A rental firm supplies hospitals with ultraviolet disinfection robots by the day or week. It needs a pulsed-xenon unit that cleaning staff wheel into an empty patient room by hand, start from outside and collect after a few five-minute runs.

Units change hands often, ride in vans, cross lift and door sills, get knocked by beds and are wiped with disinfectant. Damaged outer panels and worn lamps must be changed at the customer's site with hand tools.

Nobody may be exposed. If anyone moves near the unit or comes through the room's door, flashing must stop without relying on software. Light must pass over beds and tables, its visible glare must be cut at the unit, and staff must be able to return soon after the last run.

| Need | Target or limit |
|---|---|
| Yearly volume | 300 |
| Size when moved, wheels in any position | 900 long, 700 wide, 1,150 mm high |
| Mass | 80 kg |
| Supply | NEMA 5-15 outlet, 120 V, 60 Hz, 15 A; 1,500 W; cord at least 5 m |
| Lamp input | at least 450 J a flash and 700 W mean |
| Height covered by the light source in a run | at least 1.10 to 1.25 m |
| Ready to flash after start | 30 s |
| Sills | 20 mm at 0.8 m/s |
| Standing when moved | 10° slope, any direction |
| Downward load | handle 500 N, cord storage 200 N |
| Force on a finger in any closing gap | 60 N |
| Liquid spilled on top | 0.5 l, none to live parts |
| Stored charge after a stop | below 60 V in 10 s |
| Moving person noticed | 6 m all round |
| Room | up to 30 °C |
| Ozone after three runs in 50 m³ | 0.1 ppm |
| Lamp change | 10 minutes, one person |

The designer's answer:

**A lamp that hides for the corridor**

The light must reach 1.25 m, but the moving unit may stand only 1.15 m high. My cap needs 112 mm above the glass, so a fixed lamp would end at 1,250 + 112 = 1,362 mm. It would also travel with its glass exposed. The lamp therefore sinks into the cabinet and rises 500 mm for a run.

Stowed, the robot is 1,006 mm high over the dome's screws; raised, 1,506 mm. The lamp may fire over the top 154 mm of travel, where the glass sweeps from 986 to 1,392 mm. This movement also shifts the shadows.

**Lifting without a brake**

A belt hoist would drop the head when power fails, unless it had a brake. I use a Tr12 x 3 screw. Its lead angle is 5.2° against a friction angle near 11.7° (friction 0.2), so it holds itself. A 15 mm profile rail on a 12 mm aluminium mast guides the carriage.

At the top the nut lifts 81 N of head, 87 N of shroud spring and about 15 N of drag. That needs 183 × 5.25 mm × tan 16.9° = 0.29 N m, or 0.32 with belt and bearing losses. The gearmotor gives 0.8 N m and is current-limited to 0.37. At 420 rpm, 500 mm takes 24 s.

Even with its castors trailing outward, the robot tips before a push at the raised cap reaches 180 N, so until it has side stays the guide need bear no more. At 739 mm above the blocks' middle, shared over their 75 mm pitch, that puts up to 1,860 N on a block, against 11.4 kN: enough in hand for the harder push that stays will allow. The 60 x 2 mm support tube sees about 24 MPa.

**A finger under the sinking head**

With the nut fixed to the head, even 0.17 N m of downward torque could pull with 0.17 / (5.25 mm × tan 16.9°) = 107 N, on top of the 81 N weight. So the nut only pushes upward. The head rests on it, and a relief spring between them carries 50 N. An obstacle at the passing edges feels 31 N at first, while the nut travels on alone.

After 1 mm a proximity switch cuts the downward drive. Even at the end of the nut's 20 mm free travel the force is about 50 N. Kerb and foot ring have 3.5 mm rounded edges.

A sprung shroud closes the opening round the tube while the head is up. A kerb 18 mm above the well's floor holds back about 0.58 l.

**Glass, mirror and socket**

Visible light is filtered by six flat UV-pass panes, 2 mm thick. One filter tube would look simpler, but a single crack would scrap it all. Flat glass is cut from sheet and replaced singly. The panes sit in silicone between two milled aluminium frames and six stainless uprights, and a quartz sleeve keeps cooling air close to the lamp. A spun aluminium cone above throws light down and outward.

The lamp plugs into brass contacts in a PTFE socket.

**Pulse energy and the way to stop it**

At 4 kV, 64 µF stores ½ × 64 µF × 4,000² = 512 J; 1.5 flashes a second make 770 W. The charger and capacitor, 12.3 kg together, stand on the base to keep the weight low.

When its 24 V fails, a normally closed relay drops the charge into 22 kΩ: 22 kΩ × 64 µF × ln(4,000/60) = 5.9 s to 60 V. The charger gets mains only once that relay has really opened.

Four motion sensors and a wireless sensor left at the room's door act through safety relays, with no processor in the loop. The stop button, key and cover switches do the same.

**Air that leaks inward**

Blowing upward would push ozone out through every joint. Instead the blower stands low and sucks. Air enters through steel mesh under the cap, passes lamp and panes, goes down the support tube and leaves through carbon under the base. About 9.2 l/s warmed by 45 K removes 0.0092 × 1.04 × 1,005 × 45 = 430 W. The blower is bought for 85 °C air.

**A frame for sills and van floors**

Four 125 mm castors stand 380 by 540 mm apart, the rear pair braked. The 5 mm S355 base carries 8 mm doublers welded from each castor to the nearest post. Acting as one, they have at best 13²/5² = 6.8 times the plate's section modulus. A sill at 0.8 m/s is taken as 2.8 kN on a wheel.

Eight 20 mm square aluminium posts and a 4 mm deck complete the frame. They carry the main loads, so the outer panels can be sacrificed.

**Panels that get swapped**

One large tub would have to be replaced after any bed strike. I split the body into front, rear, two sides, skirt and top cover, vacuum formed from 4 mm flame-retardant ABS. At 300 a year this suits large curved skins, and asks for draft and generous corners. Each upright shell drops over screw heads below and is held by bolts above. As a closed ring the skirt would come off only after the deck, so it is formed whole and sawn in two at its widest, where the base's edge backs it against knocks. Five screws hold each half. With the shells off, the halves draw off forward and aft under the deck; for the front one, the cord is first freed at its terminals and drawn out.

Brackets and sheet parts are laser cut, and folded where needed; bearing parts are milled and dowelled. The shroud and filter housing are moulded because their tapers and bosses come straight from the tool. The hollow manifold and blower funnel are sintered in PA12.

**Handle and cord**

The stainless handle bar leaves nearly 50 mm for fingers behind the console. With 500 N at the bar's very end, 64 mm outside an arm, that arm carries 500 × 308/244 = 631 N at 179 mm from its clamp. The weakest section is at the M8 hole inside the clamp, which sees about 73 N m. A 20 x 3 mm arm has 248 mm³ there and would reach 294 MPa, against 205 MPa yield. I use 25 x 3 mm: 73 N m / 548 mm³ = 133 MPa. The M8 bolt, 10 mm from the post's edge, then pulls at about 631 × 196/10 = 12.4 kN, against a proof load of 21 kN in class 8.8. The cord hangs on two 12 mm stainless pegs; 200 N at a peg's tip makes 200 × 44 / 159 = 55 MPa at its root.

**Leads and hose that follow the lift**

Lamp leads, trigger supply and earth ride in a 16 mm conduit that rolls as a loop. The 38 mm bore air hose rolls as an arch 640 mm long and bends to about R87 at the top. Most signal wires run in ducts on the posts; the nut switch's cable follows the hose, away from the lamp leads.

**Building it and opening it**

Base, doublers and posts come first, then castors, air unit, charger and capacitor. The lift is assembled aside on its dowels and bolted in whole. Skirt, pulse shelf, electrics and deck follow, then shells, handle, cover and lamp head.

Three dome screws and three spider screws give access to the lamp from above, with the glass cage shut. The carbon is changed from below, and the rear door opens on the electrics.

**Check against the brief**

- **Volume, 300:** met by the processes chosen. With the dome, seven formed skins a unit make 2,100 a year, about eight a working day.
- **Size:** met. 808 x 631 x 1,006 mm with castors and pedals turned outward.
- **Mass:** met, 68 kg; to be confirmed by weighing.
- **Supply:** met. At 120 V the charger's 10 A makes 1,200 W; 150 W from the 24 V supply brings that to 1,350 W, which leaves 150 W of the 1,500 W for the supply's own losses. Of the 6 m cord with its 5-15 plug, about 5.1 m lies outside.
- **Lamp input:** not shown. 512 J and 770 W leave the capacitor, but its tolerance and the losses in coil, trigger transformer and leads may take only 9% before the mean falls below 700 W. They must be worked out, and the input measured at the lamp. If they take more, faster flashes can restore the mean; beyond 12% a flash falls below 450 J, and a larger capacitor is needed.
- **Source height:** met, 986 to 1,392 mm.
- **Ready in 30 s:** met, 24 s for the full rise.
- **Sills:** missed. The castors' 100 kg rating does not cover the 2.8 kN shock. At the base's worst corner I estimate 325 MPa against 355, a thin margin that is to be tested.
- **10° slope:** to be tested. With castors inward I estimate 17° sideways.
- **Handle, 500 N:** met, even at the bar's end, with 133 MPa in the arm against 205.
- **Cord storage, 200 N:** peg met; the shell round it is to be tested.
- **Finger, 60 N:** to be tested as the head sinks. The force stays near 50 N within the nut's 20 mm of free travel, and I estimate that the motor coasts through up to 16. Missed between the rising dome and a low shelf if the processor fails.
- **Spill:** to be tested. The well holds back 0.58 l, but splashes might pass the gaps round the shroud or the console's openings.
- **Stored charge:** met, 5.9 s.
- **Person at 6 m:** to be tested. Fields of 90° would leave strips up to 0.3 m wide at the front corners and 0.4 to 0.6 m at the rear, where someone walking straight in could go unseen. My lenses are open 43 mm wide at 15 mm from the detector, which gives 2 × atan(21.5/15) = 110°. Neighbouring fields then close on each other by 18° or more, and meet within 1.4 m of the lamp's axis. The lenses are sold for 7 m, but the test must be made with someone walking straight in, which they notice least.
- **30 °C room:** to be tested. Exhaust air reaches about 75 °C; the cut-out is at 80 °C. Blower pressure barely exceeds the estimated losses.
- **Ozone:** to be tested. I estimate 0.04 ppm with fresh carbon.
- **Lamp change:** to be tested.
- **Disinfectant:** to be tested on strained samples, since some agents crack ABS. If they do, the skins need another sheet, such as acrylic-PVC.
- **Vans and bed knocks:** to be tested with the head stowed and all its glass in place.

Two dangers remain. The narrow stance lets about 97 N at the handle tip the stowed robot sideways, and 62 N at the raised cap, so it must be moved stowed, and a label by the handle, which isn't in the model yet, must warn against pushing it from the side. Also, the rising dome backs off at 50 N only through the processor; the current limit alone allows 210 N.

These changes are still missing from the model below, and all hold up its release:

1. Set the castors wider within the 700 mm allowed, on a base and skirt enlarged and strengthened to match, and let the head rise only with side stays folded out. Some 30 mm more on a half stance of about 140 lifts the 97 N only to 97 × 170/140 = 118 N, so the label is needed all the same. Tipping stays open, and the rental firm must be asked whether the unit may be wider than 700 mm.
2. Float the dome on springs, with a switch wired to cut the upward drive below 60 N; their travel must cover the motor's coasting, and costs height.
3. Find castors that bear the 2.8 kN shock, fit base and doublers to their stems and height, then test the sill.

design.py (build123d, millimetres) builds the pieces and their assembly, and ends with product, the parts list, where each made piece names the folder of its shop programs. Its other words: bodies: what moves as one, the first standing still; joins: how the copies of a body hold; joints: a tree, each at 0 in the pose drawn; holds_by: the pair that keeps a setting, or hand, or load; stops: copies that meet at the end of a range; couples: gears, screws, belts and cables; followers: pushed along until they touch; rolls: how it runs on the floor; springs: their two ends; cables: drawn only; order: each copy with the way it comes from, and how far; show: about six seconds of the product at work; along: threaded on before the wire is fixed; yearly: how many are made in a year; spec: the ratings, loads, sizes and flows of such a product; drives: what moves each axis; tools: tool points with their payload; unit: two parts of one bought reducer or screw. Part 1 of 5:

FILE: design.py
"""Pulsed-xenon room disinfection robot. The lamp's axis is x = y = 0, the front faces -y."""

import functools
import math

from build123d import *


# Cabinet plan
HALF, FRONT, BULGE = 207, -345, 236  # half width, front face, radius of the side bulges
BOW, FRONT_R, FLANK_DRAFT = 2400, 42, 1.5
REAR, REAR_R = 230, 75
CREASE, BULGE_END, SEAM, FOOT_GAP = 119, 134, 1.5, 0.3  # the shells meet at the crease, over a post with a foam seal
WALL, SHELL_TOP, FRONT_TOP, FRONT_KNEE = 4, 918, (865, 884), -290  # formed wall; the shells' upper edges lie under the top cover
WINDOW_W, WINDOW_H, WINDOW_Z, WINDOW_Y = 48, 70, 779, -173
WINDOW_LIP, SENSOR_W, SENSOR_H, SENSOR_T, SENSOR_PITCH = 3, 60, 100, 15, 88  # the detector lies at the lens's focus, 15 behind it
LENS_W, LENS_H, LENS_T, LENS_R, LENS_LEDGE, LENS_ZONES = 45, 67, 0.5, 3, 1, (7, 3)  # sees 110 degrees, so that the fields overlap at the corners
REMOTE_SIZE, REMOTE_Z, HOLSTER_H, HOLSTER_WALL = (62, 28, 110), 440, 60, 2  # the sensor for the room's door
VENT_W, VENT_H, VENT_PITCH, VENT_COUNT, VENT_Z = 6, 60, 16, 11, (300, 660)  # in the door
DOOR_W, DOOR_Z, DOOR_R, DOOR_GAP, DOOR_SCREW = 224, (245, 836), 8, 0.8, (104, 17)
LEDGE_X, LEDGE_T, MAGNET_X = (98, 122), 10, 104
CLEAT_T, CLEAT_L, CLEAT_REACH, CLEAT_HOLE, CLEAT_LEAD, GLUE = 10, 20, 16, 10, 1.5, 0.15
CLEAT_Y, BULGE_CLEAT, BULGE_CLEAT_L = (-260, 141), (203, 70), 180
SEAL_W, SEAL_T, SEAL_Z = 16, 6, (222, 840)
PEG_D, PEG_L, PEG_Y, PEG_Z, PEG_PAD_D, PEG_PAD_T = 12, 47, 46, (312, 826), 34, 5
PEG_BACKING = (14, 30, 2.5)

# Skirt
SKIRT_LOW, SKIRT_TOP, SKIRT_PROUD, SKIRT_DRAFT, SKIRT_EDGE = 147, 219, 12, 3, 7
SKIRT_REAR, SKIRT_REAR_R = 300, 62
SKIRT_LUG, SKIRT_ENDS = 10, (-322, 208)
GLAND_Y, GLAND_Z, GLAND_HOLE = -277, (SKIRT_LOW + SKIRT_TOP) / 2, 20.5

# Top cover
COVER_LOW, COVER_TOP, COVER_PROUD, COVER_DRAFT, COVER_EDGE = 840, 982, 9, 1.5, 12
CROWN_R, CROWN_Y, CROWN_ACROSS = 640, -20, 1400
HEM = [(-400, 851), (-334, 853), (-226, 860), (-152, 867), (-97, 878), (-53, 890), (0, 901), (60, 907), (140, 910), (400, 910)]
CONSOLE_Z, CONSOLE_REAR, CONSOLE_R, STEP_R = 950, 328, 148, 6
WELL_Z, WELL_FLAT, WELL_R, WELL_LEDGE, WELL_LIP = 890, 110, 219, 927, 6
GUIDE_BORE, GUIDE_D, GUIDE_FLANGE, GUIDE_T, GUIDE_PCR = 159, 167, 208, 4, 94
GUIDE_Z, WELL_GASKET_T, WELL_SQUEEZE = (838, 908), 2, 0.4  # the ring's ends; its top is a kerb that holds back 0.6 l
KERB_W, BLUNT_R = 8, 3.5  # kerb and foot ring pass each other with rounded edges
SHROUD_TOP, SHROUD_WALL, SHROUD_T, SHROUD_FLANGE, SHROUD_SEAT, SHROUD_PLAY = 960, 2.2, 2.8, 164, 934, 0.4
SHROUD_RECESS, SHROUD_FORK, SHROUD_HUB, SHROUD_PAD, SHROUD_DRAFT = (68, 14), (28, 97), 3.2, 74, 1
SHROUD_RIBS, SHROUD_RIB_T, SHROUD_RIB_R = 12, 1.5, 36  # round the hub
SPRING_D, SPRING_WIRE, SPRING_COILS, SPRING_FREE = 71, 4.2, 17.5, 290  # 0.52 N/mm: 6.5 to 87 N
SCREEN_Y, SCREEN_W, SCREEN_H, SCREEN_CUT, SCREEN_DEEP, SCREEN_PITCH = 286, 140, 72, (116, 62), 32, (130, 50)
BUTTON_X, BUTTON_Y, BUTTON_HOLE = 118, 262, 22.3  # 22 mm control hole to IEC 60947-5-1
CONSOLE_PILLAR = (157, 199)

# Handle
HANDLE_Y, HANDLE_Z, HANDLE_L, HANDLE_D, HANDLE_WALL = 394, 953, 372, 22, 1.5
ARM_D, ARM_WALL, ARM_R, ARM_START, COPE = 25, 3, 45, 138, 4
GRIP_D, GRIP_L = 26, 50
SADDLE_W, SADDLE_L, SADDLE_LIP, SADDLE_PITCH, SADDLE_SLIT = 35, 76, 27, 35, 3

# Head
CAP_R, RIM_Z, RIM_H, RIM_T = 215, 1333, 16, 7
DOME_WALL, DOME_SHOULDER, DOME_EDGE, DOME_FLAT, DOME_DRAFT = 3, 1363, 14, 50, 3
MIRROR_T, MIRROR_FLAT, MIRROR_R, MIRROR_RISE = 1.2, 62, 200, 52
CAGE_Z, CAGE_H, FRAME_T, FRAME_R = 1028, 276, 12, 7
ROD_D, ROD_PCR = 10, 66
PANE_T, PANE_W, PANE_AT, GASKET_WALL, GASKET_FLOOR, GROOVE_DEEP = 2, 56, 51, 1.5, 3, 7
CORNER_W, CORNER_BACK, CORNER_SQUEEZE = 9, (6, 63), 0.2  # the seals behind the uprights; width and radius of their backs
SLEEVE_D, SLEEVE_WALL, SEAT_D, SEAT_DEEP, AIR_BORE = 50, 2, 54, 6, 44
SQUEEZE = 0.6  # of each silicone gasket's floor
HUB_PCR, CAP_POST_L, DOME_POST_L, POST_THREAD, MESH_D = 35, 50, 40, 8, (120, 100)
SPIDER_T, SPIDER_HUB, SPIDER_ARM, SPIDER_PCR = 6, 124, (46, 20), 172  # arms' width at root and tip
PANE_AIR_D, PANE_AIR_AT, PANE_AIR_PITCH, PLENUM_D, PANE_LEAD = 7, 43, 14, 100, 0.5  # three holes blow along each pane
FOOT_D, FOOT_T, SPIGOT_L = 156, 10, 24
SOCKET_D, SOCKET_FLATS, SOCKET_FLANGE, SOCKET_H, SOCKET_TAIL, SOCKET_WELL = 52, 22, 6, 22, 38, (12.5, 14)
KNURL, BOOT_D, BOOT_L, KNOB_D, KNOB_Z = (-16, -6), 12, 20, 22, (12, 24)
LAMP_D, LAMP_LEG, LAMP_H, CONTACT_D, CONTACT_L, PIN_D, PIN_L = 10, 11, 226, 8, 30, 4, 14
TUBE_D, TUBE_WALL, TUBE_LOW = 60, 2, 602

# Frame
BASE_Z, BASE_T, DECK_Z, DECK_T, DECK_ENDS = 155, 5, 842, 4, (-300, 208)
FLOOR, DECK_TOP = BASE_Z + BASE_T, DECK_Z + DECK_T
CASTOR_X, CASTOR_Y, CASTOR_TRAIL = 190, (-300, 240), -40
DOUBLER_T, DOUBLER_X, DOUBLER_Y, DOUBLER_GAP, PILLAR_HOLE = 8, (112, 100), (-229, 156), 1, 14  # the front and rear doublers' inner edges, and their play round the posts
POST_W, POST_X, POST_Y, SEAM_POST_X = 20, 122, (-238, 188), 186
POST_TAPS = (280, 398, 424, 780)  # heights of the cross holes: the outer two take the panel, the inner two the shelf
SHEET_T, SHEET_R = 2, 2.5
SHELF_Z, SHELF_Y, SHELF_DROP, SHELF_LIP = 440, (-305, -100), 56, 46
PANEL_Y, PANEL_Z, PANEL_LIP, PANEL_TAB = 128, (260, 800), 18, (70, 40)
GUARD_PILLARS, GUARD_X, GUARD_Y, GUARD_DROP = [(-95, -290), (95, -290), (95, -122), (-95, -225)], 108, (-305, -112), 97
GUARD_SLOT, GUARD_SIDE_SLOTS, GUARD_BACK_SLOTS = 10, [(-214, 504), (-190, 500), (-140, 486)], [(0, 533), (48, 506), (86, 500)]  # place and top of each cable's slot
SHORT_PILLAR, LONG_PILLAR, WELL_PILLAR = 55, 100, WELL_Z - WALL - DECK_TOP

# Lift
LIFT_DOWN, LIFT_UP = 400, 100
MAST_X, MAST_Y, MAST_T, MAST_BOLTS = (-92, 68), 105, 12, (-72, -12, 48)
RAIL_Z, RAIL_L, RAIL_PITCH, RAIL_W, GUIDE_H, BLOCK_HOLES = 515, 650, 60, 15, 28, 26  # size 15 profile rail, ISO 12090-1
BLOCK_Z = (628, 703)
BLOCK_W, DOWEL_D, DOWEL_L, RAIL_DOWELS, DECK_DOWELS, BEARING_DOWEL = 34, 5, 12, (235, 775), (-42, 18), 5
DECK_PIN_HOLE, DECK_PIN_SLOT = 5.02, (7, 5.05)  # the deck slips over the mast's dowels: a reamed hole places it, a milled slot clocks it
BUFFER_D, BUFFER_X, EAR_H = 15, 62, 22
PLATE_W, PLATE_T = 80, 10
PLATE_Y = MAST_Y - GUIDE_H - PLATE_T
PLATE_Z = (FLOOR + BUFFER_D + LIFT_DOWN, DECK_Z - BUFFER_D - LIFT_UP)
CLAMP_T, CLAMP_R, CLAMP_HALF, CLAMP_BOLTS, CLAMP_PCR = 15, 45, 38, 29, 38
EAR_X, EAR_HALF, PINCH_X, SLIT = 60, 15, 51, 6
SCREW_X, SCREW_Y, SCREW_D, LEAD, JOURNAL = -66, 78, 12, 3, 8  # Tr12 x 3 to ISO 2904
NUT_D, NUT_L, NUT_FLANGE_D, NUT_FLANGE_T, NUT_PCR = 26, 40, 48, 12, 19
NUT_FLOAT, NUT_PLAY, SCREW_HOLE = 20, 0.25, 16  # the nut can leave the head downward, on four shoulder screws
SHOULDER_D, SHOULDER_L, SHOULDER_THREAD, SHOULDER_HEAD = 6, NUT_L + NUT_FLOAT, 9.5, (10, 4.5, 3)  # 6 x 60, M5, to ISO 7379
RELIEF_D, RELIEF_WIRE, RELIEF_COILS, RELIEF_FREE = 31, 2, 6, 80  # 0.96 N/mm: bears 50 N of the head's 81
SENSE_PCR, SENSE_D, SENSE_PITCH, SENSE_L, SENSE_GAP, SENSE_NUT = 20.5, 8, 1, 50, 1, (13, 4)  # M8 x 1 proximity switch to IEC 60947-5-2
BEARING_D, BEARING_W, BEARING_SHOULDER = 22, 7, 19  # 8 x 22 x 7 to ISO 15
HOUSING_Z, HOUSING_T, HOUSING_X, HOUSING_FRONT, HOUSING_BOLTS = 204, 18, (-40, 24), -24, (-18, 17)
STEADY_Z, STEADY_T, STEADY_R, STEADY_BOLTS, STEADY_SEAT = 827, 14, 16, 14, 10
RETAINER_T, RETAINER_PITCH = 2, 17
PULLEY_TEETH, BELT_PITCH, BELT_TEETH, BELT_W, PULLEY_L, PULLEY_HUB_L = 24, 3, 75, 9, 20.2, 7.5  # HTD 3M
BELT_C = (BELT_TEETH - PULLEY_TEETH) * BELT_PITCH / 2
MOTOR_X, MOTOR_PLATE_T, MOTOR_PCR, MOTOR_BOSS, MOTOR_SLOTS = SCREW_X - BELT_C, 4, 16, 25, (-31, 18)
PULLEY_Z = HOUSING_Z - MOTOR_PLATE_T - 0.5
CAM_L, CAM_X, CAM_RAMP, CAM_PITCH, CAM_DEEP = 40, (22, 44), (7, 4), 22, 26
CAM_Z, SWITCH_X, SWITCH_ROLLER, SWITCH_HOLES = sum(BLOCK_Z) / 2, 59, 13, (11.1, 5.15)  # V3 switch
SWITCH_Z = (CAM_Z - LIFT_DOWN - CAM_L / 2 + CAM_RAMP[0] + 1 + SWITCH_ROLLER, CAM_Z + LIFT_UP + CAM_L / 2 - CAM_RAMP[0] - 1 - SWITCH_ROLLER)

# Air and electrics
HOSE_X, HOSE_Y, HOSE_D, HOSE_BORE, DUCT_WALL = 140, (-163, 25), 43, 38, 2.5
HOSE_L = 640  # of thin wire-wound silicone, between its cuffs; it bends tightest at the top of the stroke, to R87, and there stays 5 under the deck
MANIFOLD_Z, MANIFOLD_W, MANIFOLD_H, NIPPLE_L, LEAD_Y, LEAD_Z = 566, 46, 32, 22, 7, 584
FILTER_W, FILTER_H, FILTER_EARS, FAN_W, FAN_T, FAN_PITCH, FUNNEL_H = 62, 120, 42, 60, 38, 50, 32
BLADE_ANGLE = 30  # from the blower's axis; the blades' upper edges lead, so it drives the air down
FILTER_SEAL_W, FILTER_SEAL_T, FILTER_SEAL_Z = 10, 1.5, 85  # round the ozone filter, above its foot
GRILLE_PITCH, GRILLE_T, BOSS_H, EAR_T, CRANK_HOLE, DRIVER_HOLE = 80, 1.5, 10, 4, 22, 10
PROBE_Z, PROBE_SEAT, PROBE_BOSS, PROBE_L, PROBE_INSERT = 19, 32, 16, 12, (9.6, 8)
CHARGER_AT, CHARGER_SIZE, CHARGER_BOLTS = (15, -204), (170, 208, 150), (140, 170)
CAPACITOR_AT, CAPACITOR_SIZE, CAPACITOR_BOLTS = (-145, -156), (58, 134, 300), (36, 104)
COIL_AT, COIL_D, COIL_H, COIL_BOLTS = (-25, -165), 96, 76, 56
RELAY_AT, RELAY_BOLTS, RESISTOR_AT, RESISTOR_BOLTS = (-55, -245), 46, (0, -286), 110
RESISTOR_H, CUTOUT_X, CUTOUT_H, CUTOUT_TABS, CUTOUT_STUD = 28, -14, 22, 9, 6  # the thermal switch on the resistor
TRIGGER_AT, TRIGGER_SIZE, TRIGGER_HOLES = (66, -200), (70, 100), (60, 90)
TRANSFORMER_AT, TRANSFORMER_SIZE, TRANSFORMER_BOLTS = (-50, -68), (60, 44, 54), 40
LOOP_X, LOOP_D, TRAY_BACK, TRAY_DROP, CLIP_REACH = -98, 16, 22, 36, 16
CONTROLLER_AT, CONTROLLER_SIZE, CONTROLLER_HOLES = (0, 715), (160, 100), (150, 90)
SUPPLY_AT, SUPPLY_HOLES, CARRIER_H, CARRIER_BOLTS, HEAD_HOLE = (15, 585), (117, 77), 128, (100, 113), 8
DIN_Z, DIN_L, DIN_BOLTS = 455, 204, 190  # top-hat rail 35 x 7.5 to IEC 60715
DIN_X = {"terminals": -74, "breaker": -52, "first contactor": -19, "second contactor": 28, "safety relay": 66, "second safety relay": 89}
MAINS_FILTER_AT, MAINS_FILTER_BOLTS = (-10, 335), 88
RECEIVER_AT, RECEIVER_SIZE, RECEIVER_BOLTS = (75, 335), (54, 40, 28), 68
DUCT_W, DUCT_L, DUCT_T, LEFT_DUCT_Z = 20, 40, 1.2, 715
EARTH_POINTS, TRAY_EARTH, LUG_REACH = [(-60, 165), (-152, -36)], (-84, -8), (17.8, 0, 2.45)
CHARGER_EARTH, CASE_EARTHS, CASE_STUD = (25, 84), [(86, -90), (-188, -190)], 10  # the stud on the charger's lid; those in the base for charger and capacitor
REED_Z, BOARD_T, BOARD_RISE = 620, 1.6, 8
REED_SIZE, REED_NOSE, REED_HOLES, MAGNET_SIZE = (32, 32, 7), 24, 20, (14, 32, 9)
COVER_REED_R, COVER_REED_TURN, COVER_REED_RISE, COVER_MAGNET_R = 112, 45, 25, 97
SHROUD_REED_DROP = 14  # from the deck's top: the switch hangs level with the magnet under the shroud's flange
SENSOR_BOARD, SENSOR_PORT = (44, 100), (0, -30)
CONTROLLER_PORTS = {  # sockets, seen from behind
    "supply": (55, -38), "safety": (-52, -38), "motor": (52, -18), "blower": (-62, -22), "charger": (-62, -8), "trigger": (-62, 6),
    "low switch": (-26, -40), "high switch": (-12, -40), "right sensor": (-62, 22), "rear sensor": (-14, 38), "front sensor": (62, 8), "left sensor": (62, 24), "screen": (-45, 38),
    "room": (-42, 27), "air": (-62, 36), "shroud": (62, 38), "nut": (-62, 14),
}
TRIGGER_PORTS = {"control": (20, 38), "relay": (-22, -32), "primary": (-18, 38), "heat": (0, -40)}
SCREEN_RISE, BUTTON_DEEP = 5, 28

# Bought units
WHEEL_D, WHEEL_W, WHEEL_OFFSET, WHEEL_HUB, AXLE_D = 125, 37, 38, 44, 10
STEM_D, STEM_L, STEM_COLLAR, CASTOR_T, RACE_D, RACE_H, PEDAL_PIVOT, PEDAL_L = 12, 30, (27, 10), 3, 64, 10, (-63, -26), 60
MOTOR_D, GEARBOX_L, MOTOR_L, ENCODER_L, MOTOR_SHAFT_L, SHAFT_FLAT = 42, 41.5, 67, 16, 22, 3
SWITCH_SIZE, LEVER_PIVOT, LEVER_L, LEVER_TILT, LEVER_SWING = (27.8, 15.9, 10.3), (-11.5, 8.2), 25, 6.9, 6.8
SUPPLY_SIZE, DIN_H, MAINS_FILTER_SIZE, CORD_D = (159, 97, 30), 7.5, (76, 44, 32), 9.6
DIN_SIZES = {"terminals": (24, 50, 42), "breaker": (18, 80, 68), "contactor": (45, 80, 70), "safety relay": (22.5, 96, 74)}  # wide, high, deep
CHARGER_PORTS = {"mains": (-55, 20), "plus": (-55, 50), "minus": (-55, 80), "control": (55, 80)}
BUSHING_Y, BUSHING_D, BUSHING_H, CUFF_L, CLIP_RISE = 35, 30, 38, 28, 10.3

PITCH = {3: 0.5, 4: 0.7, 5: 0.8, 6: 1, 8: 1.25, 12: 1.75}
CORE = {3: 2.5, 4: 3.3, 5: 4.2, 6: 5, 8: 6.8}
CLEAR = {3: 3.4, 4: 4.5, 5: 5.5, 6: 6.6, 8: 9}
CLINCH = {3: (4.2, 6.3, 1.5), 4: (5.4, 7.9, 2), 5: (6.4, 8.7, 2), 6: (8.7, 11, 4)}  # shank, body, height
STANDOFF_D = 4.2
EDGE_BREAK = 0.4  # on cut edges that a hand meets

UP, DOWN, LEFT, RIGHT, FORE, AFT = (0, 0, 1), (0, 0, -1), (-1, 0, 0), (1, 0, 0), (0, -1, 0), (0, 1, 0)
ON, UNDER = (Align.CENTER, Align.CENTER, Align.MIN), (Align.CENTER, Align.CENTER, Align.MAX)
CUT, KEEP = Mode.SUBTRACT, Mode.INTERSECT
SIDES = (-1, 1)
LEAN = math.tan(math.radians(FLANK_DRAFT))


def at(x=0, y=0, z=0, way=UP, turn=0):
    """A place whose z points along way. Where that is level, its y points up."""
    across = (1, 0, 0) if way in (UP, DOWN) else Vector(UP).cross(Vector(way))
    return Plane((x, y, z), across, way).location * Rot(0, 0, turn)


def polar(r, angle):
    return r * math.cos(math.radians(angle)), r * math.sin(math.radians(angle))


def ring(r, count, start=0):
    return [polar(r, start + 360 * k / count) for k in range(count)]


def grid(size, centre=(0, 0)):
    """The corners of a rectangle; two points if one side is 0."""
    return sorted({(centre[0] + i * size[0] / 2, centre[1] + j * size[1] / 2) for i in SIDES for j in SIDES})


def span(x, y, mode=Mode.ADD):
    with Locations((sum(x) / 2, sum(y) / 2)):
        Rectangle(abs(x[1] - x[0]), abs(y[1] - y[0]), mode=mode)


def discs(d, points, mode=CUT):
    with Locations(*points):
        Circle(d / 2, mode=mode)


def drilled(d, depth, places):
    with Locations(*places):
        Cylinder(d / 2, depth, align=UNDER, mode=CUT)


def tapped(d, depth, places):
    drilled(d, depth, places)
    drilled(CORE[d], depth + 3 * PITCH[d], places)


def countersunk(d, depth, places):
    """A clearance hole for an ISO 10642 screw."""
    drilled(CLEAR[d], depth, places)
    with Locations(*places):
        Cone(0, 1.12 * d, 1.12 * d, align=UNDER, mode=CUT)


def seat(d, depth, place, lead=0.5):
    """A bore with a lead-in."""
    drilled(d, depth, [place])
    with Locations(place):
        Cone(d / 2, d / 2 + lead, lead, align=UNDER, mode=CUT)


def turned(points, blunt=()):
    """The solid of an outline (radius, z) about Z, rounded at the corners in blunt."""
    with BuildPart() as body:
        with BuildSketch(Plane.XZ) as section:
            Polygon(*points, align=None)
            if blunt:
                fillet([section.vertices().sort_by_distance((*p, 0))[0] for p in blunt], BLUNT_R)
        revolve(axis=Axis.Z)
    return body.part


def folded(points, t=SHEET_T, r=SHEET_R):
    """The section of bent sheet whose middle runs through points."""
    with BuildLine() as middle:
        FilletPolyline(*points, radius=r + t / 2)
    return Face(Wire(middle.wire().offset_2d(t / 2, side=Side.LEFT, closed=True).edges())) + Face(Wire(middle.wire().offset_2d(t / 2, side=Side.RIGHT, closed=True).edges()))


def flank_x(y, grow=0):
    return HALF + grow - abs(y) * LEAN


def flank(side, y, z, grow=0):
    """A place on a shell's flank, z outward."""
    return at(side * flank_x(y, grow), y, z, (side, math.copysign(LEAN, y), 0))


FLANK_CLEATS = [(side, y) for y in CLEAT_Y for side in SIDES]
CLEAT_POINTS = [(flank(side, y, 0, -WALL) * Pos(0, 0, -CLEAT_REACH)).position for side, y in FLANK_CLEATS]
CLEAT_POINTS = [(p.X, p.Y) for p in CLEAT_POINTS] + grid((2 * BULGE_CLEAT[0], 2 * BULGE_CLEAT[1]))
SKIRT_POINTS = CLEAT_POINTS + [(0, y) for y in SKIRT_ENDS]
CASTORS = [(side * CASTOR_X, y) for y in CASTOR_Y for side in SIDES]
POSTS = [(side * POST_X, y) for y in POST_Y for side in SIDES]
SEAM_POSTS = [(side * SEAM_POST_X, y) for y in (-CREASE, CREASE) for side in SIDES]
GUIDE_POINTS = ring(GUIDE_PCR, 4)
CONSOLE_POINTS = grid((2 * CONSOLE_PILLAR[0], 0), (0, CONSOLE_PILLAR[1]))
SADDLE_POINTS = grid((2 * POST_X, 0), (0, POST_Y[1] - SADDLE_PITCH))
MAST_POINTS = [(x, MAST_Y + MAST_T / 2) for x in MAST_BOLTS]
DECK_PINS = [(x, MAST_Y + MAST_T / 2) for x in DECK_DOWELS]
BUFFER_AT = (BUFFER_X, PLATE_Y + PLATE_T / 2)
CONTROLLER_POINTS = grid(CONTROLLER_HOLES) + grid((0, CONTROLLER_HOLES[1]))
FILTER_AT = (HOSE_X, HOSE_Y[0])
GRILLE_POINTS = grid((GRILLE_PITCH, 0), FILTER_AT)
DOOR_SCREW_Z = (DOOR_Z[0] + DOOR_SCREW[1], sum(DOOR_Z) / 2, DOOR_Z[1] - DOOR_SCREW[1])
DOOR_POINTS = [(side * DOOR_SCREW[0], z) for side in SIDES for z in DOOR_SCREW_Z]
RAIL_HOLES = [RAIL_Z + RAIL_PITCH * k for k in range(-5, 6)]
SWITCHES = [at(SWITCH_X, MAST_Y, SWITCH_Z[0], AFT, -90) * Pos(0, 0, -SWITCH_SIZE[2]), at(SWITCH_X, MAST_Y, SWITCH_Z[1], FORE, 90)]
SWITCH_POINTS = [(p.X, p.Z) for place in SWITCHES for s in SIDES for p in [(place * Pos(s * SWITCH_HOLES[0], -s * SWITCH_HOLES[1])).position]]
BOW_SAG = SENSOR_W**2 / (8 * BOW)
SENSORS = [at(0, FRONT + WALL + BOW_SAG, WINDOW_Z, FORE), *[flank(side, WINDOW_Y, WINDOW_Z, -WALL) for side in SIDES], at(0, REAR - WALL, WINDOW_Z, AFT)]
PEG_WAY = (-math.sqrt(BULGE**2 - PEG_Y**2), PEG_Y, 0)
PEGS = [at(PEG_WAY[0], PEG_Y, z, PEG_WAY) for z in PEG_Z]
GLAND = flank(-1, GLAND_Y, SKIRT_LOW, SKIRT_PROUD) * Rot(-SKIRT_DRAFT, 0, 0) * Pos(0, GLAND_Z - SKIRT_LOW, 0)
ARM_Z = DECK_TOP + SADDLE_W / 2
CAGE_TOP = CAGE_Z + CAGE_H
SPIDER_Z = CAGE_TOP + MIRROR_T + CAP_POST_L
DOME_TOP = SPIDER_Z + SPIDER_T + DOME_POST_L + DOME_WALL
SOCKET_Z = CAGE_Z - SOCKET_FLANGE
LAMP_Z = SOCKET_Z + SOCKET_H + 2
PANE_AIR = [(p.X, p.Y) for k in range(6) for n in (-1, 0, 1) for p in [Vector(PANE_AIR_AT, n * PANE_AIR_PITCH).rotate(Axis.Z, 30 + 60 * k)]]
CAP_POINTS, DOME_POINTS = ring(HUB_PCR, 3, 60), ring(HUB_PCR, 3)
GUIDE_SEAT = WELL_Z + WELL_GASKET_T - WELL_SQUEEZE
SHROUD_LOW = GUIDE_Z[0] - SHROUD_T
SPRING_Z = BLOCK_Z[1] + CLAMP_T / 2
SHROUD_FLAT = at(-SHROUD_PAD, 0, 0, RIGHT) * Rot(SHROUD_DRAFT, 0, 0)
COVER_REED = at(*polar(COVER_REED_R, COVER_REED_TURN), DECK_Z + COVER_REED_RISE, turn=COVER_REED_TURN)
SHROUD_REED = at(-GUIDE_D / 2 - 1 - REED_NOSE, 0, DECK_TOP - SHROUD_REED_DROP, DOWN, 180)
REED_POINTS = grid((0, REED_HOLES))
TRAY_Z = BLOCK_Z[0] + CLAMP_T / 2
TRAY_POINTS = [polar(CLAMP_PCR, a) for a in (180, 225)]
MANIFOLD_POINTS = ring(CLAMP_PCR, 2, 90)
CLIP_X = LOOP_X + CLIP_REACH
CLIP_Z = (SHELF_Z + SHELF_LIP - 14, TRAY_Z - TRAY_DROP + 14)


# Covers


@functools.cache
def outline(grow=0, rear=REAR, rear_r=REAR_R):
    """The cabinet's plan without its bulges, grown all round."""
    with BuildSketch() as shape:
        with BuildLine():
            Polyline(*[(side * flank_x(y, grow), y) for side in SIDES for y in (2 * FRONT, 0, rear + grow)[::side]], close=True)
        make_face()
        discs(2 * (BOW + grow), [(0, FRONT + BOW)], KEEP)
        fillet([v for v in shape.vertices() if v.Y < -CREASE], FRONT_R + grow)
        fillet([v for v in shape.vertices() if v.Y > CREASE], rear_r + grow)
    return shape.sketch


@functools.cache
def plan(grow=0, rear=REAR, rear_r=REAR_R, blend=6):
    """The plan with its bulges."""
    with BuildSketch() as shape:
        add(outline(grow, rear, rear_r))
        with BuildSketch():
            Circle(BULGE + grow)
            Rectangle(3 * BULGE, 2 * BULGE_END, mode=KEEP)
        fillet([v for v in shape.vertices() if 80 < abs(v.Y) < BULGE_END], blend)
    return shape.sketch


def drafted(shape, low, high, angle, run_on=0):
    """Has the shape at low, and may run on below it."""
    with BuildPart() as body:
        with BuildSketch(Plane.XY.offset(low - run_on)):
            add(shape)
        extrude(amount=high - low + run_on, dir=UP)
        draft([f for f in body.faces() if abs(f.normal_at().Z) < 0.01], Plane.XY.offset(low), angle)
    return body.part


@functools.cache
def under_hem():
    """All that lies below the top cover's wavy edge."""
    with BuildPart() as room:
        with BuildSketch(Plane.YZ):
            with BuildLine():
                edge = Spline(*HEM)
                Polyline(edge @ 1, (HEM[-1][0], 0), (HEM[0][0], 0), edge @ 0)
            make_face()
        extrude(amount=2 * BULGE, both=True)
        Cylinder(WELL_R, COVER_TOP, align=ON, mode=CUT)
    return room.part


def shell(outer, inner, x, y, top=SHELL_TOP):
    """An upright wall between two plans, within x and y, that stands over the skirt."""
    with BuildPart() as wall:
        with BuildSketch(Plane.XY.offset(SKIRT_TOP + FOOT_GAP)):
            add(outer)
            add(inner, mode=CUT)
            span(x, y, KEEP)
        extrude(amount=top - SKIRT_TOP - FOOT_GAP, dir=UP)
    return wall.part


def window_openings(places):
    with BuildPart() as openings:
        with BuildSketch(*[Plane(p) for p in places]):
            RectangleRounded(WINDOW_W, WINDOW_H, 2)
        extrude(amount=2 * WALL, both=True)
    return openings.part


def make_front_shell():
    square = [at(0, FRONT, WINDOW_Z, FORE), *[at(p.position.X, WINDOW_Y, WINDOW_Z, RIGHT) for p in SENSORS[1:3]]]
    with BuildPart() as front:
        add(shell(outline(), outline(-WALL), (-BULGE, BULGE), (2 * FRONT, -CREASE), FRONT_TOP[1]))
        with BuildSketch(Plane.YZ):
            Polygon((2 * FRONT, FRONT_TOP[0]), (FRONT_KNEE, FRONT_TOP[0]), (-CREASE, FRONT_TOP[1]), (2 * FRONT, SHELL_TOP), align=None)
        extrude(amount=BULGE, both=True, mode=CUT)
        add(window_openings(square), mode=CUT)
    return front.part


def door_outline(grow=0):
    with BuildSketch() as shape:
        with Locations((0, sum(DOOR_Z) / 2)):
            RectangleRounded(DOOR_W + 2 * grow, DOOR_Z[1] - DOOR_Z[0] + 2 * grow, DOOR_R + grow)
    return shape.sketch


def make_rear_shell():
    opening = door_outline(DOOR_GAP)
    with BuildPart() as rear:
        add(shell(outline(), outline(-WALL), (-BULGE, BULGE), (CREASE, 2 * REAR)))
        with BuildSketch(Plane.XZ.offset(-REAR)):
            add(opening)
            discs(ARM_D + 2, grid((2 * POST_X, 0), (0, ARM_Z)), Mode.ADD)
        extrude(amount=3 * WALL, mode=CUT)
    return rear.part


def make_door():  # lies flush over breaker, supply and controller
    blank = door_outline()
    with BuildPart() as door:
        with BuildSketch():
            add(blank)
            with Locations((0, WINDOW_Z)):
                RectangleRounded(WINDOW_W, WINDOW_H, 2, mode=CUT)
            with Locations(*[(0, z) for z in VENT_Z]), GridLocations(VENT_PITCH, 0, VENT_COUNT, 1):
                SlotOverall(VENT_H, VENT_W, rotation=90, mode=CUT)
            discs(5, DOOR_POINTS)
        extrude(amount=WALL)
    return door.part


@functools.cache
def make_door_ledge():  # glued behind the door's opening, and notched for the magnet
    with BuildPart() as ledge:
        with BuildSketch():
            span(LEDGE_X, (DOOR_Z[0] - 10, DOOR_Z[1] + 4))
            span((0, MAGNET_X + 9), (REED_Z - 20, REED_Z + 20), CUT)
            discs(3.4, [p for p in DOOR_POINTS if p[0] > 0])
        extrude(amount=LEDGE_T)
    return ledge.part


def bulge(side):
    with BuildSketch() as outer:
        Circle(BULGE)
    with BuildSketch() as inner:
        Circle(BULGE - WALL)
    return shell(outer.sketch.rotate(Axis.Z, 90), inner.sketch.rotate(Axis.Z, 90), (0, 2 * side * BULGE), (SEAM - CREASE, CREASE - SEAM))


def make_left_shell():
    with BuildPart() as left:
        add(bulge(-1))
        drilled(CLEAR[6], 2 * WALL, PEGS)
    return left.part


def make_right_shell():
    with BuildPart() as right:
        add(bulge(1))
    return right.part


@functools.cache
def skirt_body(inset, run_on=0):
    with BuildPart() as body:
        add(drafted(plan(SKIRT_PROUD - inset, SKIRT_REAR, SKIRT_REAR_R, 6 + inset), SKIRT_LOW, SKIRT_TOP - inset, SKIRT_DRAFT, run_on))
        fillet(body.faces().sort_by(Axis.Z)[-1].edges(), SKIRT_EDGE - inset)
    return body.part


def skirt_half(side):
    """The skirt is formed as a ring and sawn in two at y = 0; side is -1 for the front."""
    with BuildPart() as skirt:
        add(skirt_body(0))
        add(skirt_body(WALL), mode=CUT)
        with BuildSketch(Plane.XY.offset(SKIRT_TOP)) as opening:  # lugs stay for the pillars
            add(plan(-WALL - 2))
            for x, y in SKIRT_POINTS:
                turn = math.copysign(90, y) if x == 0 else 90 - math.copysign(90, x)
                with Locations(Pos(x, y) * Rot(0, 0, turn) * Pos(2 * SKIRT_LUG, 0)):
                    SlotOverall(6 * SKIRT_LUG, 2 * SKIRT_LUG, mode=CUT)
            fillet([v for v in opening.vertices() if corner(opening.sketch_local, v)], 3)
            span(both(2 * SEAM_POST_X + POST_W + 2), both(2 * BULGE_CLEAT[1] + 60))  # trims the bulges' lugs, which must pass the seam posts
            discs(CLEAR[5], SKIRT_POINTS, Mode.ADD)
        extrude(amount=WALL + 1, dir=DOWN, mode=CUT)
        drilled(GLAND_HOLE, WALL + 2, [GLAND * Pos(0, 0, 1)])
        block(both(3 * BULGE), (side * SEAM / 2, side * 2 * BULGE), (0, SHELL_TOP), KEEP)
    return skirt.part


def make_front_skirt():
    return skirt_half(-1)


def make_rear_skirt():
    return skirt_half(1)


def corner(shape, vertex):
    """Whether two edges of a sketch meet at an angle there."""
    ways = [e % end for e in shape.edges() for end in (0, 1) if (e @ end - Vector(vertex)).length < 1e-4]
    return abs(ways[0].dot(ways[1])) < 0.95


@functools.cache
def cover_body(inset):
    grow, rise = COVER_PROUD - inset, math.atan2(WELL_LEDGE - WELL_Z, WELL_R - WELL_FLAT)
    ledge = (WELL_R + inset, WELL_LEDGE + inset * (math.tan(rise) - 1 / math.cos(rise)))
    with BuildPart() as crown:
        with BuildSketch(Plane.YZ):
            with Locations((CROWN_Y, COVER_TOP - CROWN_R)):
                Circle(CROWN_R - inset)
                Rectangle(CROWN_R, CROWN_R - inset, align=(Align.MIN, Align.MIN))
            span((-CROWN_R, CROWN_R), (COVER_LOW - 100, COVER_TOP + 100), KEEP)
        revolve(axis=Axis((0, 0, COVER_TOP - CROWN_ACROSS), AFT))
    with BuildSketch() as nose:
        add(outline(grow))
        span((-2 * BULGE, 2 * BULGE), (0, 2 * BULGE), CUT)
        Circle(BULGE + grow)
        fillet([v for v in nose.vertices() if -BULGE_END < v.Y < -80], 6 + inset)
    with BuildSketch() as tail:
        add(outline(grow, CONSOLE_REAR, CONSOLE_R))
        span((-2 * BULGE, 2 * BULGE), (2 * FRONT, 50), CUT)
    with BuildPart() as console:
        add(drafted(tail.sketch, COVER_LOW, CONSOLE_Z - inset, COVER_DRAFT))
        fillet([e for e in console.faces().sort_by(Axis.Z)[-1].edges() if e.center().Y > 60], COVER_EDGE - inset)
    with BuildPart() as body:
        add(drafted(nose.sketch, COVER_LOW, COVER_TOP + 20, COVER_DRAFT))
        add(crown.part, mode=KEEP)
        top = [f for f in body.faces() if f.normal_at().Z > 0.5]
        fillet([e for f in top for e in f.edges() if sum(e in g.edges() for g in top) == 1], COVER_EDGE - inset)
        hood = body.part
        add(console.part)
        fillet([e for e in new_edges(hood, console.part, combined=body.part) if e.center().Z > COVER_LOW + 1], STEP_R + inset)
        with BuildSketch(Plane.XZ):  # the well that takes the stowed cap
            with BuildLine():
                well = FilletPolyline((0, WELL_Z - inset), (WELL_FLAT + inset * math.tan(rise / 2), WELL_Z - inset), ledge, (WELL_R + 4 + inset, COVER_TOP + 20), radius=5 + inset)
                Polyline(well @ 1, (0, COVER_TOP + 20), well @ 0)
            make_face()
        revolve(axis=Axis.Z, mode=CUT)
        fillet([e for e in body.edges() if all(abs(math.hypot(p.X, p.Y) - WELL_R - inset - 1.8) < 2 and p.Z > WELL_LEDGE + 12 for p in e.positions([0, 0.5, 1]))], WELL_LIP - 0.9 * inset)
    return body.part


def make_top_cover():
    with BuildPart() as cover:
        add(cover_body(0))
        add(cover_body(WALL), mode=CUT)
        add(under_hem(), mode=CUT)
        with BuildSketch(Plane.XY.offset(WELL_Z)):
            Circle(GUIDE_D / 2 + 0.5)
            discs(CLEAR[5], GUIDE_POINTS, Mode.ADD)
        with BuildSketch(Plane.XY.offset(CONSOLE_Z)):
            with Locations((0, SCREEN_Y)):
                RectangleRounded(SCREEN_CUT[0] + 1, SCREEN_CUT[1] + 1, 4.5)
            discs(CLEAR[3], grid(SCREEN_PITCH, (0, SCREEN_Y)), Mode.ADD)
            discs(BUTTON_HOLE, grid((2 * BUTTON_X, 0), (0, BUTTON_Y)), Mode.ADD)
            discs(CLEAR[5], CONSOLE_POINTS, Mode.ADD)
        extrude(amount=WALL + 1, dir=DOWN, mode=CUT)
    return cover.part


def make_console_floor():  # closes the console's overhang from below
    with BuildPart() as floor:
        with BuildSketch():
            add(outline(COVER_PROUD - WALL - 3.5, CONSOLE_REAR, CONSOLE_R))
            add(outline(1.5), mode=CUT)
            span((-BULGE, BULGE), (2 * FRONT, REAR - REAR_R + 35), CUT)
            discs(CLEAR[3], grid((SCREEN_CUT[0] - 20, 0), (0, SCREEN_Y)))
        extrude(amount=3, dir=DOWN)
    return floor.part


def make_guide_ring():  # lines the opening from the well down through the deck, which centres it, and clamps the cover
    low, high = [z - GUIDE_SEAT for z in GUIDE_Z]
    bore, wall, flange = GUIDE_BORE / 2, GUIDE_D / 2, GUIDE_FLANGE / 2
    crest = [(bore + KERB_W, high), (bore, high)]
    with BuildPart() as guide:
        add(turned([
            (bore + 1, low), (wall - 0.5, low), (wall, low + 0.5), (wall, 0), (flange, 0), (flange, GUIDE_T - 1), (flange - 1, GUIDE_T),
            (bore + KERB_W, GUIDE_T), *crest, (bore, low + 1),
        ], crest))
        drilled(CLEAR[5], GUIDE_T, [at(x, y, GUIDE_T) for x, y in GUIDE_POINTS])
    return guide.part


def make_well_gasket():
    with BuildPart() as gasket:
        with BuildSketch():
            Circle(GUIDE_FLANGE / 2)
            Circle(GUIDE_D / 2 + 0.5, mode=CUT)
            discs(CLEAR[5], GUIDE_POINTS)
        extrude(amount=WELL_GASKET_T)
    return gasket.part


def shroud_room():
    """The shroud's hollow, with the hub that slides on the tube and a flat that widens the flange for the magnet."""
    slope, r, bore = math.tan(math.radians(SHROUD_DRAFT)), FOOT_D / 2 - SHROUD_WALL, TUBE_D / 2 + SHROUD_PLAY
    roof, hub, (recess, deep) = SHROUD_TOP - SHROUD_LOW - SHROUD_T, SHROUD_SEAT - SHROUD_LOW, SHROUD_RECESS
    floor, cup, taper = roof - deep, recess / 2 + SHROUD_WALL, slope * (roof - deep + SHROUD_T - hub)
    with BuildPart() as room:
        with BuildSketch(Plane.XZ) as section:
            Polygon(
                (0, 0), (r, 0), (r - slope * roof, roof), (cup + slope * deep, roof), (cup, floor), (bore + SHROUD_HUB + 2 * taper, floor),
                (bore + SHROUD_HUB + taper, hub), (bore + taper, hub), (bore, floor + SHROUD_T), (0, floor + SHROUD_T), align=None,
            )
            fillet(section.vertices().group_by(Axis.Y)[-1], 1.2)
        revolve(axis=Axis.Z)
        with BuildSketch(Plane.XY.offset(hub)):  # ribs widen the hub's end to a seat for the spring, wherever it stands on the tube
            with PolarLocations(bore + SHROUD_HUB / 2, SHROUD_RIBS):
                Rectangle(SHROUD_RIB_R - bore - SHROUD_HUB / 2, SHROUD_RIB_T, align=(Align.MIN, Align.CENTER))
        extrude(amount=floor - hub, taper=-SHROUD_DRAFT / 2, mode=CUT)
        split(bisect_by=Plane(SHROUD_FLAT), keep=Keep.TOP)
    return room.part


def make_shroud():
    """Shuts the opening round the tube. Its spring holds it up against the guide ring until the foot ring takes it down, and yields to a finger between them."""
    slope, r, top, (recess, deep) = math.tan(math.radians(SHROUD_DRAFT)), FOOT_D / 2, SHROUD_TOP - SHROUD_LOW, SHROUD_RECESS
    with BuildPart() as shroud:
        with BuildSketch(Plane.XZ) as section:  # the recess takes the tube screws' heads
            Polygon((0, 0), (r, 0), (r - slope * top, top), (recess / 2 + slope * deep, top), (recess / 2, top - deep), (0, top - deep), align=None)
            fillet(section.vertices().group_by(Axis.Y)[-1], 3)
        revolve(axis=Axis.Z)
        split(bisect_by=Plane(SHROUD_FLAT).offset(-SHROUD_WALL), keep=Keep.TOP)
        with BuildSketch():  # a fork on the rail keeps it from turning
            Circle(SHROUD_FLANGE / 2)
            span(both(SHROUD_FORK[0]), (0, SHROUD_FORK[1]))
            span(both(RAIL_W + 2 * SHROUD_PLAY), (MAST_Y - RAIL_W - 2, MAST_Y), CUT)
        extrude(amount=SHROUD_T)
        add(shroud_room(), mode=CUT)
    return shroud.part


def make_shroud_spring():  # stands on the upper clamp, round the tube
    with BuildPart() as spring:
        Cylinder(SPRING_D / 2, SHROUD_SEAT - SPRING_Z, align=ON)
        Hole(SPRING_D / 2 - SPRING_WIRE)
    return spring.part

@functools.cache
def make_flank_cleat():  # glued to a shell's flank at y = 0, with the shell in its place
    with BuildPart() as cleat:
        with BuildSketch() as shape:
            span((-CLEAT_L / 2, CLEAT_L / 2), (0, CLEAT_REACH + 10))
            fillet(shape.vertices().group_by(Axis.Y)[-1], 8)
        extrude(amount=CLEAT_T)
        seat(CLEAT_HOLE, CLEAT_T, at(0, CLEAT_REACH, 0, DOWN), CLEAT_LEAD)
    return cleat.part


@functools.cache
def make_bulge_cleat():  # a rib with two holes, glued to a side shell at x = 0
    reach = BULGE - WALL - BULGE_CLEAT[0]
    with BuildPart() as cleat:
        with BuildSketch() as shape:
            span((-reach - 10, 1), both(BULGE_CLEAT_L))
            discs(2 * (BULGE - WALL - GLUE), [(WALL - BULGE, 0)], KEEP)
            fillet(shape.vertices().group_by(Axis.X)[0], 8)
        extrude(amount=CLEAT_T)
        for side in SIDES:
            seat(CLEAT_HOLE, CLEAT_T, at(-reach, side * BULGE_CLEAT[1], 0, DOWN), CLEAT_LEAD)
    return cleat.part


@functools.cache
def make_seam_seal():  # stuck to a post; the shells' edges press it to 4 mm
    with BuildPart() as seal:
        Box(SEAL_W, SEAL_Z[1] - SEAL_Z[0], SEAL_T, align=(Align.CENTER, Align.MIN, Align.MIN))
    return seal.part


@functools.cache
def make_sensor_frame():
    with BuildPart() as frame:
        with BuildSketch():
            RectangleRounded(SENSOR_W, SENSOR_H, 5)
            RectangleRounded(WINDOW_W + 2 * WINDOW_LIP + 0.6, WINDOW_H + 2 * WINDOW_LIP + 0.6, 3, mode=CUT)
            discs(2.3, grid((0, SENSOR_PITCH)))
        extrude(amount=-SENSOR_T)
    return frame.part


@functools.cache
def make_window():
    """A flush bezel, open right through, with a rebate for the lens."""
    with BuildPart() as window:
        with BuildSketch():
            RectangleRounded(WINDOW_W + 2 * WINDOW_LIP, WINDOW_H + 2 * WINDOW_LIP, 3)
        extrude(amount=-SENSOR_T)
        with BuildSketch():
            RectangleRounded(WINDOW_W - 0.6, WINDOW_H - 0.6, 2)
        extrude(amount=WALL)
        with BuildSketch(Plane.XY.offset(WALL)):
            RectangleRounded(LENS_W + 0.2, LENS_H + 0.2, LENS_R)
        extrude(amount=-LENS_T, mode=CUT)
        with BuildSketch(Plane.XY.offset(WALL)):
            RectangleRounded(LENS_W - 2 * LENS_LEDGE, LENS_H - 2 * LENS_LEDGE, LENS_R + 0.5)
        extrude(amount=-SENSOR_T - WALL, mode=CUT)
    return window.part


@functools.cache
def make_sensor_lens():
    across, up = LENS_ZONES
    groove = turned([(1.2, 0), (2.6, 0), (2.6, 0.2)])
    with BuildPart() as lens:
        with BuildSketch():
            RectangleRounded(LENS_W, LENS_H, LENS_R)
        extrude(amount=LENS_T)
        with GridLocations((LENS_W - 3) / across, LENS_H / (up + 2), across, up):
            add(groove, mode=CUT)
    return lens.part


@functools.cache
def make_cord_peg():
    with BuildPart() as peg:
        add(turned([(0, 0), (9, 0), (9, 2), (8, 3), (PEG_D / 2, 3), (PEG_D / 2, PEG_L - 1.5), (PEG_D / 2 - 1.5, PEG_L), (0, PEG_L)]))
        tapped(6, 13, [at(way=DOWN)])
    return peg.part


@functools.cache
def make_peg_pad():
    with BuildPart() as pad:
        Cylinder(PEG_PAD_D / 2, PEG_PAD_T, align=ON)
        Hole(CLEAR[6] / 2)
    return pad.part


@functools.cache
def make_peg_backing():  # spreads a pull on the peg inside the shell
    with BuildPart() as backing:
        with BuildSketch():
            RectangleRounded(*PEG_BACKING[:2], 3)
            Circle(CLEAR[6] / 2, mode=CUT)
        extrude(amount=PEG_BACKING[2])
    return backing.part


# Handle


def make_handle_bar():
    with BuildPart() as bar:
        with BuildSketch(Plane.YZ):
            Circle(HANDLE_D / 2)
            Circle(HANDLE_D / 2 - HANDLE_WALL, mode=CUT)
        extrude(amount=HANDLE_L / 2, both=True)
    return bar.part


@functools.cache
def make_handle_arm():
    reach, rise = HANDLE_Y - ARM_START, HANDLE_Z - ARM_Z
    with BuildPart() as arm:
        with BuildLine(Plane.YZ) as path:
            FilletPolyline((0, 0), (reach, 0), (reach, rise - COPE), radius=ARM_R)
        with BuildSketch(Plane.XZ):
            Circle(ARM_D / 2)
            Circle(ARM_D / 2 - ARM_WALL, mode=CUT)
        sweep(path=path.line)
        drilled(HANDLE_D, 2 * ARM_D, [at(ARM_D, reach, rise, RIGHT)])  # coped to the bar
        drilled(CLEAR[8], ARM_D, [at(0, POST_Y[1] - ARM_START, ARM_D / 2)])
        drilled(CLEAR[6], ARM_D, [at(0, POST_Y[1] - SADDLE_PITCH - ARM_START, ARM_D / 2)])
    return arm.part


@functools.cache
def make_handle_saddle():
    with BuildPart() as saddle:
        Box(SADDLE_W, SADDLE_W, SADDLE_L, align=UNDER)
        seat(ARM_D + 0.1, SADDLE_L, at(), 1)
        Box(SADDLE_W, SADDLE_SLIT, SADDLE_L, align=(Align.MIN, Align.CENTER, Align.MAX), mode=CUT)  # the two bolts draw this slit shut
        drilled(CLEAR[8], SADDLE_W, [at(0, SADDLE_W / 2, -SADDLE_LIP, AFT)])
        drilled(CLEAR[6], SADDLE_W, [at(0, SADDLE_W / 2, -SADDLE_LIP - SADDLE_PITCH, AFT)])
    return saddle.part


# Head


@functools.cache
def dome_body(inset):
    """z = 0 is the dome's lower edge."""
    low, r = RIM_Z + 3, CAP_R - (RIM_T - DOME_WALL) / 2 - 0.3
    shoulder = (r - (DOME_SHOULDER - low) * math.tan(math.radians(DOME_DRAFT)), DOME_SHOULDER - low)
    with BuildPart() as body:
        with BuildSketch(Plane.XZ) as section:
            with BuildLine():
                Polyline((DOME_FLAT, DOME_TOP - low), (-DOME_FLAT, DOME_TOP - low), (-DOME_FLAT, -20), (r + 20 * math.tan(math.radians(DOME_DRAFT)), -20), shoulder)
                TangentArc((DOME_FLAT, DOME_TOP - low), shoulder, tangent=(1, 0))
            make_face()
            fillet(section.vertices().sort_by_distance((*shoulder, 0))[0], DOME_EDGE)
            if inset:
                offset(amount=-inset, kind=Kind.INTERSECTION)
            span((0, 2 * r), (-10, DOME_TOP), KEEP)
        revolve(axis=Axis.Z)
    return body.part


@functools.cache
def make_dome():
    with BuildPart() as dome:
        add(dome_body(0))
        add(dome_body(DOME_WALL), mode=CUT)
        split(bisect_by=Plane.XY, keep=Keep.TOP)
        drilled(CLEAR[4], 2 * DOME_WALL, [at(x, y, DOME_TOP - RIM_Z - 3) for x, y in DOME_POINTS])
    return dome.part


MIRROR_LINE = [(AIR_BORE / 2, MIRROR_T / 2), (MIRROR_FLAT, MIRROR_T / 2), (MIRROR_R, MIRROR_RISE)]


def make_reflector():
    with BuildPart() as mirror_cone:
        with BuildSketch(Plane.XZ):
            add(folded(MIRROR_LINE, MIRROR_T, 8))
        revolve(axis=Axis.Z)
        drilled(CLEAR[4], MIRROR_T, [at(x, y, MIRROR_T) for x, y in ring(HUB_PCR, 6)])
        drilled(PANE_AIR_D, MIRROR_T, [at(x, y, MIRROR_T) for x, y in PANE_AIR])
    return mirror_cone.part


@functools.cache
def make_cap_post(length):  # a male-female standoff
    with BuildPart() as post:
        hexagon(7, 0, length)
        rod(4, -POST_THREAD, 0)
        drilled(4, POST_THREAD, [at(z=length)])
    return post.part


def make_cap_spider():  # its hub shuts the dust filter and shades the dome; its arms bear the dome near the rim
    root, tip = SPIDER_ARM
    with BuildSketch() as arm:
        Polygon((HUB_PCR + 10, -root / 2), (SPIDER_PCR, -tip / 2), (SPIDER_PCR, tip / 2), (HUB_PCR + 10, root / 2), align=None)
        discs(tip, [(SPIDER_PCR, 0)], Mode.ADD)
    with BuildPart() as spider:
        with BuildSketch() as shape:
            Circle(SPIDER_HUB / 2)
            with PolarLocations(0, 6):
                add(arm.sketch)
            fillet([v for v in shape.vertices() if abs(math.hypot(v.X, v.Y) - SPIDER_HUB / 2) < 0.01], 6)
            discs(CLEAR[4], CAP_POINTS)
            discs(4, DOME_POINTS + ring(SPIDER_PCR, 6))
        extrude(amount=SPIDER_T)
    return spider.part


def make_dust_filter():
    with BuildPart() as mesh:
        rod(MESH_D[0], 0, CAP_POST_L)
        Hole(MESH_D[1] / 2)
        with Locations((0, 0, CAP_POST_L / 2)), PolarLocations(sum(MESH_D) / 4, 36):
            Box(MESH_D[0] - MESH_D[1], 6, CAP_POST_L - 8, mode=CUT)
    return mesh.part


def hexagon_band(half, radius):
    """A hexagonal ring about the panes' middle planes."""
    with BuildSketch() as band:
        RegularPolygon(PANE_AT + half, 6, major_radius=False)
        fillet(band.vertices(), radius)
        RegularPolygon(PANE_AT - half, 6, major_radius=False, mode=CUT)
    return band.sketch


@functools.cache
def make_cage_frame():
    """Both ends of the cage; z = 0 is the outer face."""
    with BuildPart() as frame:
        with BuildSketch() as shape:
            RegularPolygon(ROD_PCR + FRAME_R / math.cos(math.radians(30)), 6)
            fillet(shape.vertices(), FRAME_R)
            Circle(AIR_BORE / 2, mode=CUT)
            discs(4, ring(HUB_PCR, 6))
            discs(PANE_AIR_D, PANE_AIR)
        extrude(amount=FRAME_T)
        chamfer([e for face in frame.faces().filter_by(Plane.XY) for e in face.outer_wire().edges()], EDGE_BREAK)
        with BuildSketch(Plane.XY.offset(FRAME_T)):
            add(hexagon_band(PANE_T / 2 + GASKET_WALL, 3))
        extrude(amount=-GROOVE_DEEP, mode=CUT)
        seat(SEAT_D, SEAT_DEEP, at(z=FRAME_T))
        countersunk(4, FRAME_T, [at(x, y, 0, DOWN) for x, y in ring(ROD_PCR, 6)])
    return frame.part


@functools.cache
def make_upright():
    with BuildPart() as rod:
        Cylinder(ROD_D / 2, CAGE_H - 2 * FRAME_T, align=ON)
        chamfer(rod.edges().filter_by(GeomType.CIRCLE), 0.5)
        tapped(4, 10, [at(way=DOWN), at(z=CAGE_H - 2 * FRAME_T)])
    return rod.part


@functools.cache
def make_pane_gasket():
    half, knee = PANE_T / 2, GROOVE_DEEP - 3 * PANE_LEAD
    side = [(half, GASKET_FLOOR), (half, knee), (half + PANE_LEAD, GROOVE_DEEP)]
    with BuildPart() as slot:
        with BuildSketch(Plane.XZ):
            Polygon(*side, *[(-x, z) for x, z in side[::-1]], align=None)
        extrude(amount=PANE_W / 2, both=True)
    with BuildPart() as gasket:
        extrude(hexagon_band(PANE_T / 2 + GASKET_WALL, 3), GROOVE_DEEP)
        with PolarLocations(PANE_AT, 6, 30):
            add(slot.part, mode=CUT)
    return gasket.part


@functools.cache
def make_corner_seal():  # about the lamp's axis; takes the edges of two panes, leans on the upright and butts on both gaskets
    wide, back = CORNER_BACK
    with BuildPart() as seal:
        with BuildSketch():
            add(hexagon_band(PANE_T / 2 + GASKET_WALL, 3))
            span((0, ROD_PCR), both(CORNER_W), KEEP)
            span((back - wide, back), both(wide))
            discs(ROD_D - 2 * CORNER_SQUEEZE, [(ROD_PCR, 0)])
            with PolarLocations(PANE_AT, 2, -30, 120):
                Rectangle(PANE_T - CORNER_SQUEEZE, PANE_W - 2 * CORNER_SQUEEZE, mode=CUT)
        extrude(amount=CAGE_H - 2 * (FRAME_T - CORNER_SQUEEZE), dir=UP)
    return seal.part


@functools.cache
def make_sleeve_gasket():
    with BuildPart() as gasket:
        Cylinder(SEAT_D / 2, SEAT_DEEP, align=ON)
        Hole(AIR_BORE / 2 + 0.5)
        seat(SLEEVE_D - 1, SEAT_DEEP - GASKET_FLOOR, at(z=SEAT_DEEP), 0.8)
    return gasket.part


def make_foot_ring():
    """z = 0 is its top; the spigot enters the support tube."""
    r, spigot, low = FOOT_D / 2, TUBE_D / 2 - TUBE_WALL - 0.1, -FOOT_T - SPIGOT_L
    with BuildPart() as foot:
        add(turned([(AIR_BORE / 2, low), (spigot - 1, low), (spigot, low + 1), (spigot, -FOOT_T), (r, -FOOT_T), (r, -2), (r - 2, 0), (AIR_BORE / 2, 0)], [(r, -FOOT_T)]))
        seat(PLENUM_D, SOCKET_FLANGE, at())  # gathers the panes' air
        drilled(CLEAR[4], FOOT_T, [at(x, y) for x, y in ring(ROD_PCR, 6)])
        drilled(4, 8, tube_screws(-FOOT_T - SPIGOT_L / 2, spigot))
    return foot.part


def tube_screws(z, r=TUBE_D / 2):
    return [at(x, y, z, (x, y, 0)) for x, y in ring(r, 3, 30)]


def make_support_tube():
    length = CAGE_Z - FOOT_T - TUBE_LOW
    with BuildPart() as tube:
        Cylinder(TUBE_D / 2, length, align=ON)
        Hole(TUBE_D / 2 - TUBE_WALL)
        drilled(CLEAR[4], 2 * TUBE_WALL, tube_screws(length - SPIGOT_L / 2))
    return tube.part


def socket_blank():
    r, top = AIR_BORE / 2 - 0.2, SOCKET_H + SOCKET_WELL[1]
    return turned([(0, -SOCKET_TAIL), (r - 1, -SOCKET_TAIL), (r, 1 - SOCKET_TAIL), (r, 0), (SOCKET_D / 2, 0), (SOCKET_D / 2, SOCKET_FLANGE), (r, SOCKET_FLANGE), (r, top - 1), (r - 1, top), (0, top)])


def make_lamp_socket():  # air passes its flats; from either end of a contact it is 34 mm or more over it to metal
    top, blank = SOCKET_H + SOCKET_WELL[1], socket_blank()
    with BuildPart() as socket:
        add(blank)
        block(both(2 * SOCKET_D), both(SOCKET_FLATS), (-SOCKET_TAIL, top), KEEP)
        drilled(CONTACT_D, top + SOCKET_TAIL, [at(x, y, top) for x, y in ring(LAMP_LEG, 2)])
        drilled(*SOCKET_WELL, [at(x, y, top) for x, y in ring(LAMP_LEG, 2)])
    return socket.part


@functools.cache
def make_lamp_contact():  # a knurled sleeve that takes the lamp's pin above and the lead's plug below
    r = CONTACT_D / 2 + 0.04
    with BuildPart() as contact:
        add(turned([(0, 2 - CONTACT_L), (r - 0.5, 2 - CONTACT_L), (r, 2.5 - CONTACT_L), (r, 0), (5, 0), (5, 2), (0, 2)]))
        seat(PIN_D, CONTACT_L, at(z=2))
        seat(PIN_D, CONTACT_L, at(z=2 - CONTACT_L, way=DOWN))
    return contact.part


# Frame


def base_outline():
    return plan(SKIRT_PROUD - WALL - 3, SKIRT_REAR, SKIRT_REAR_R)
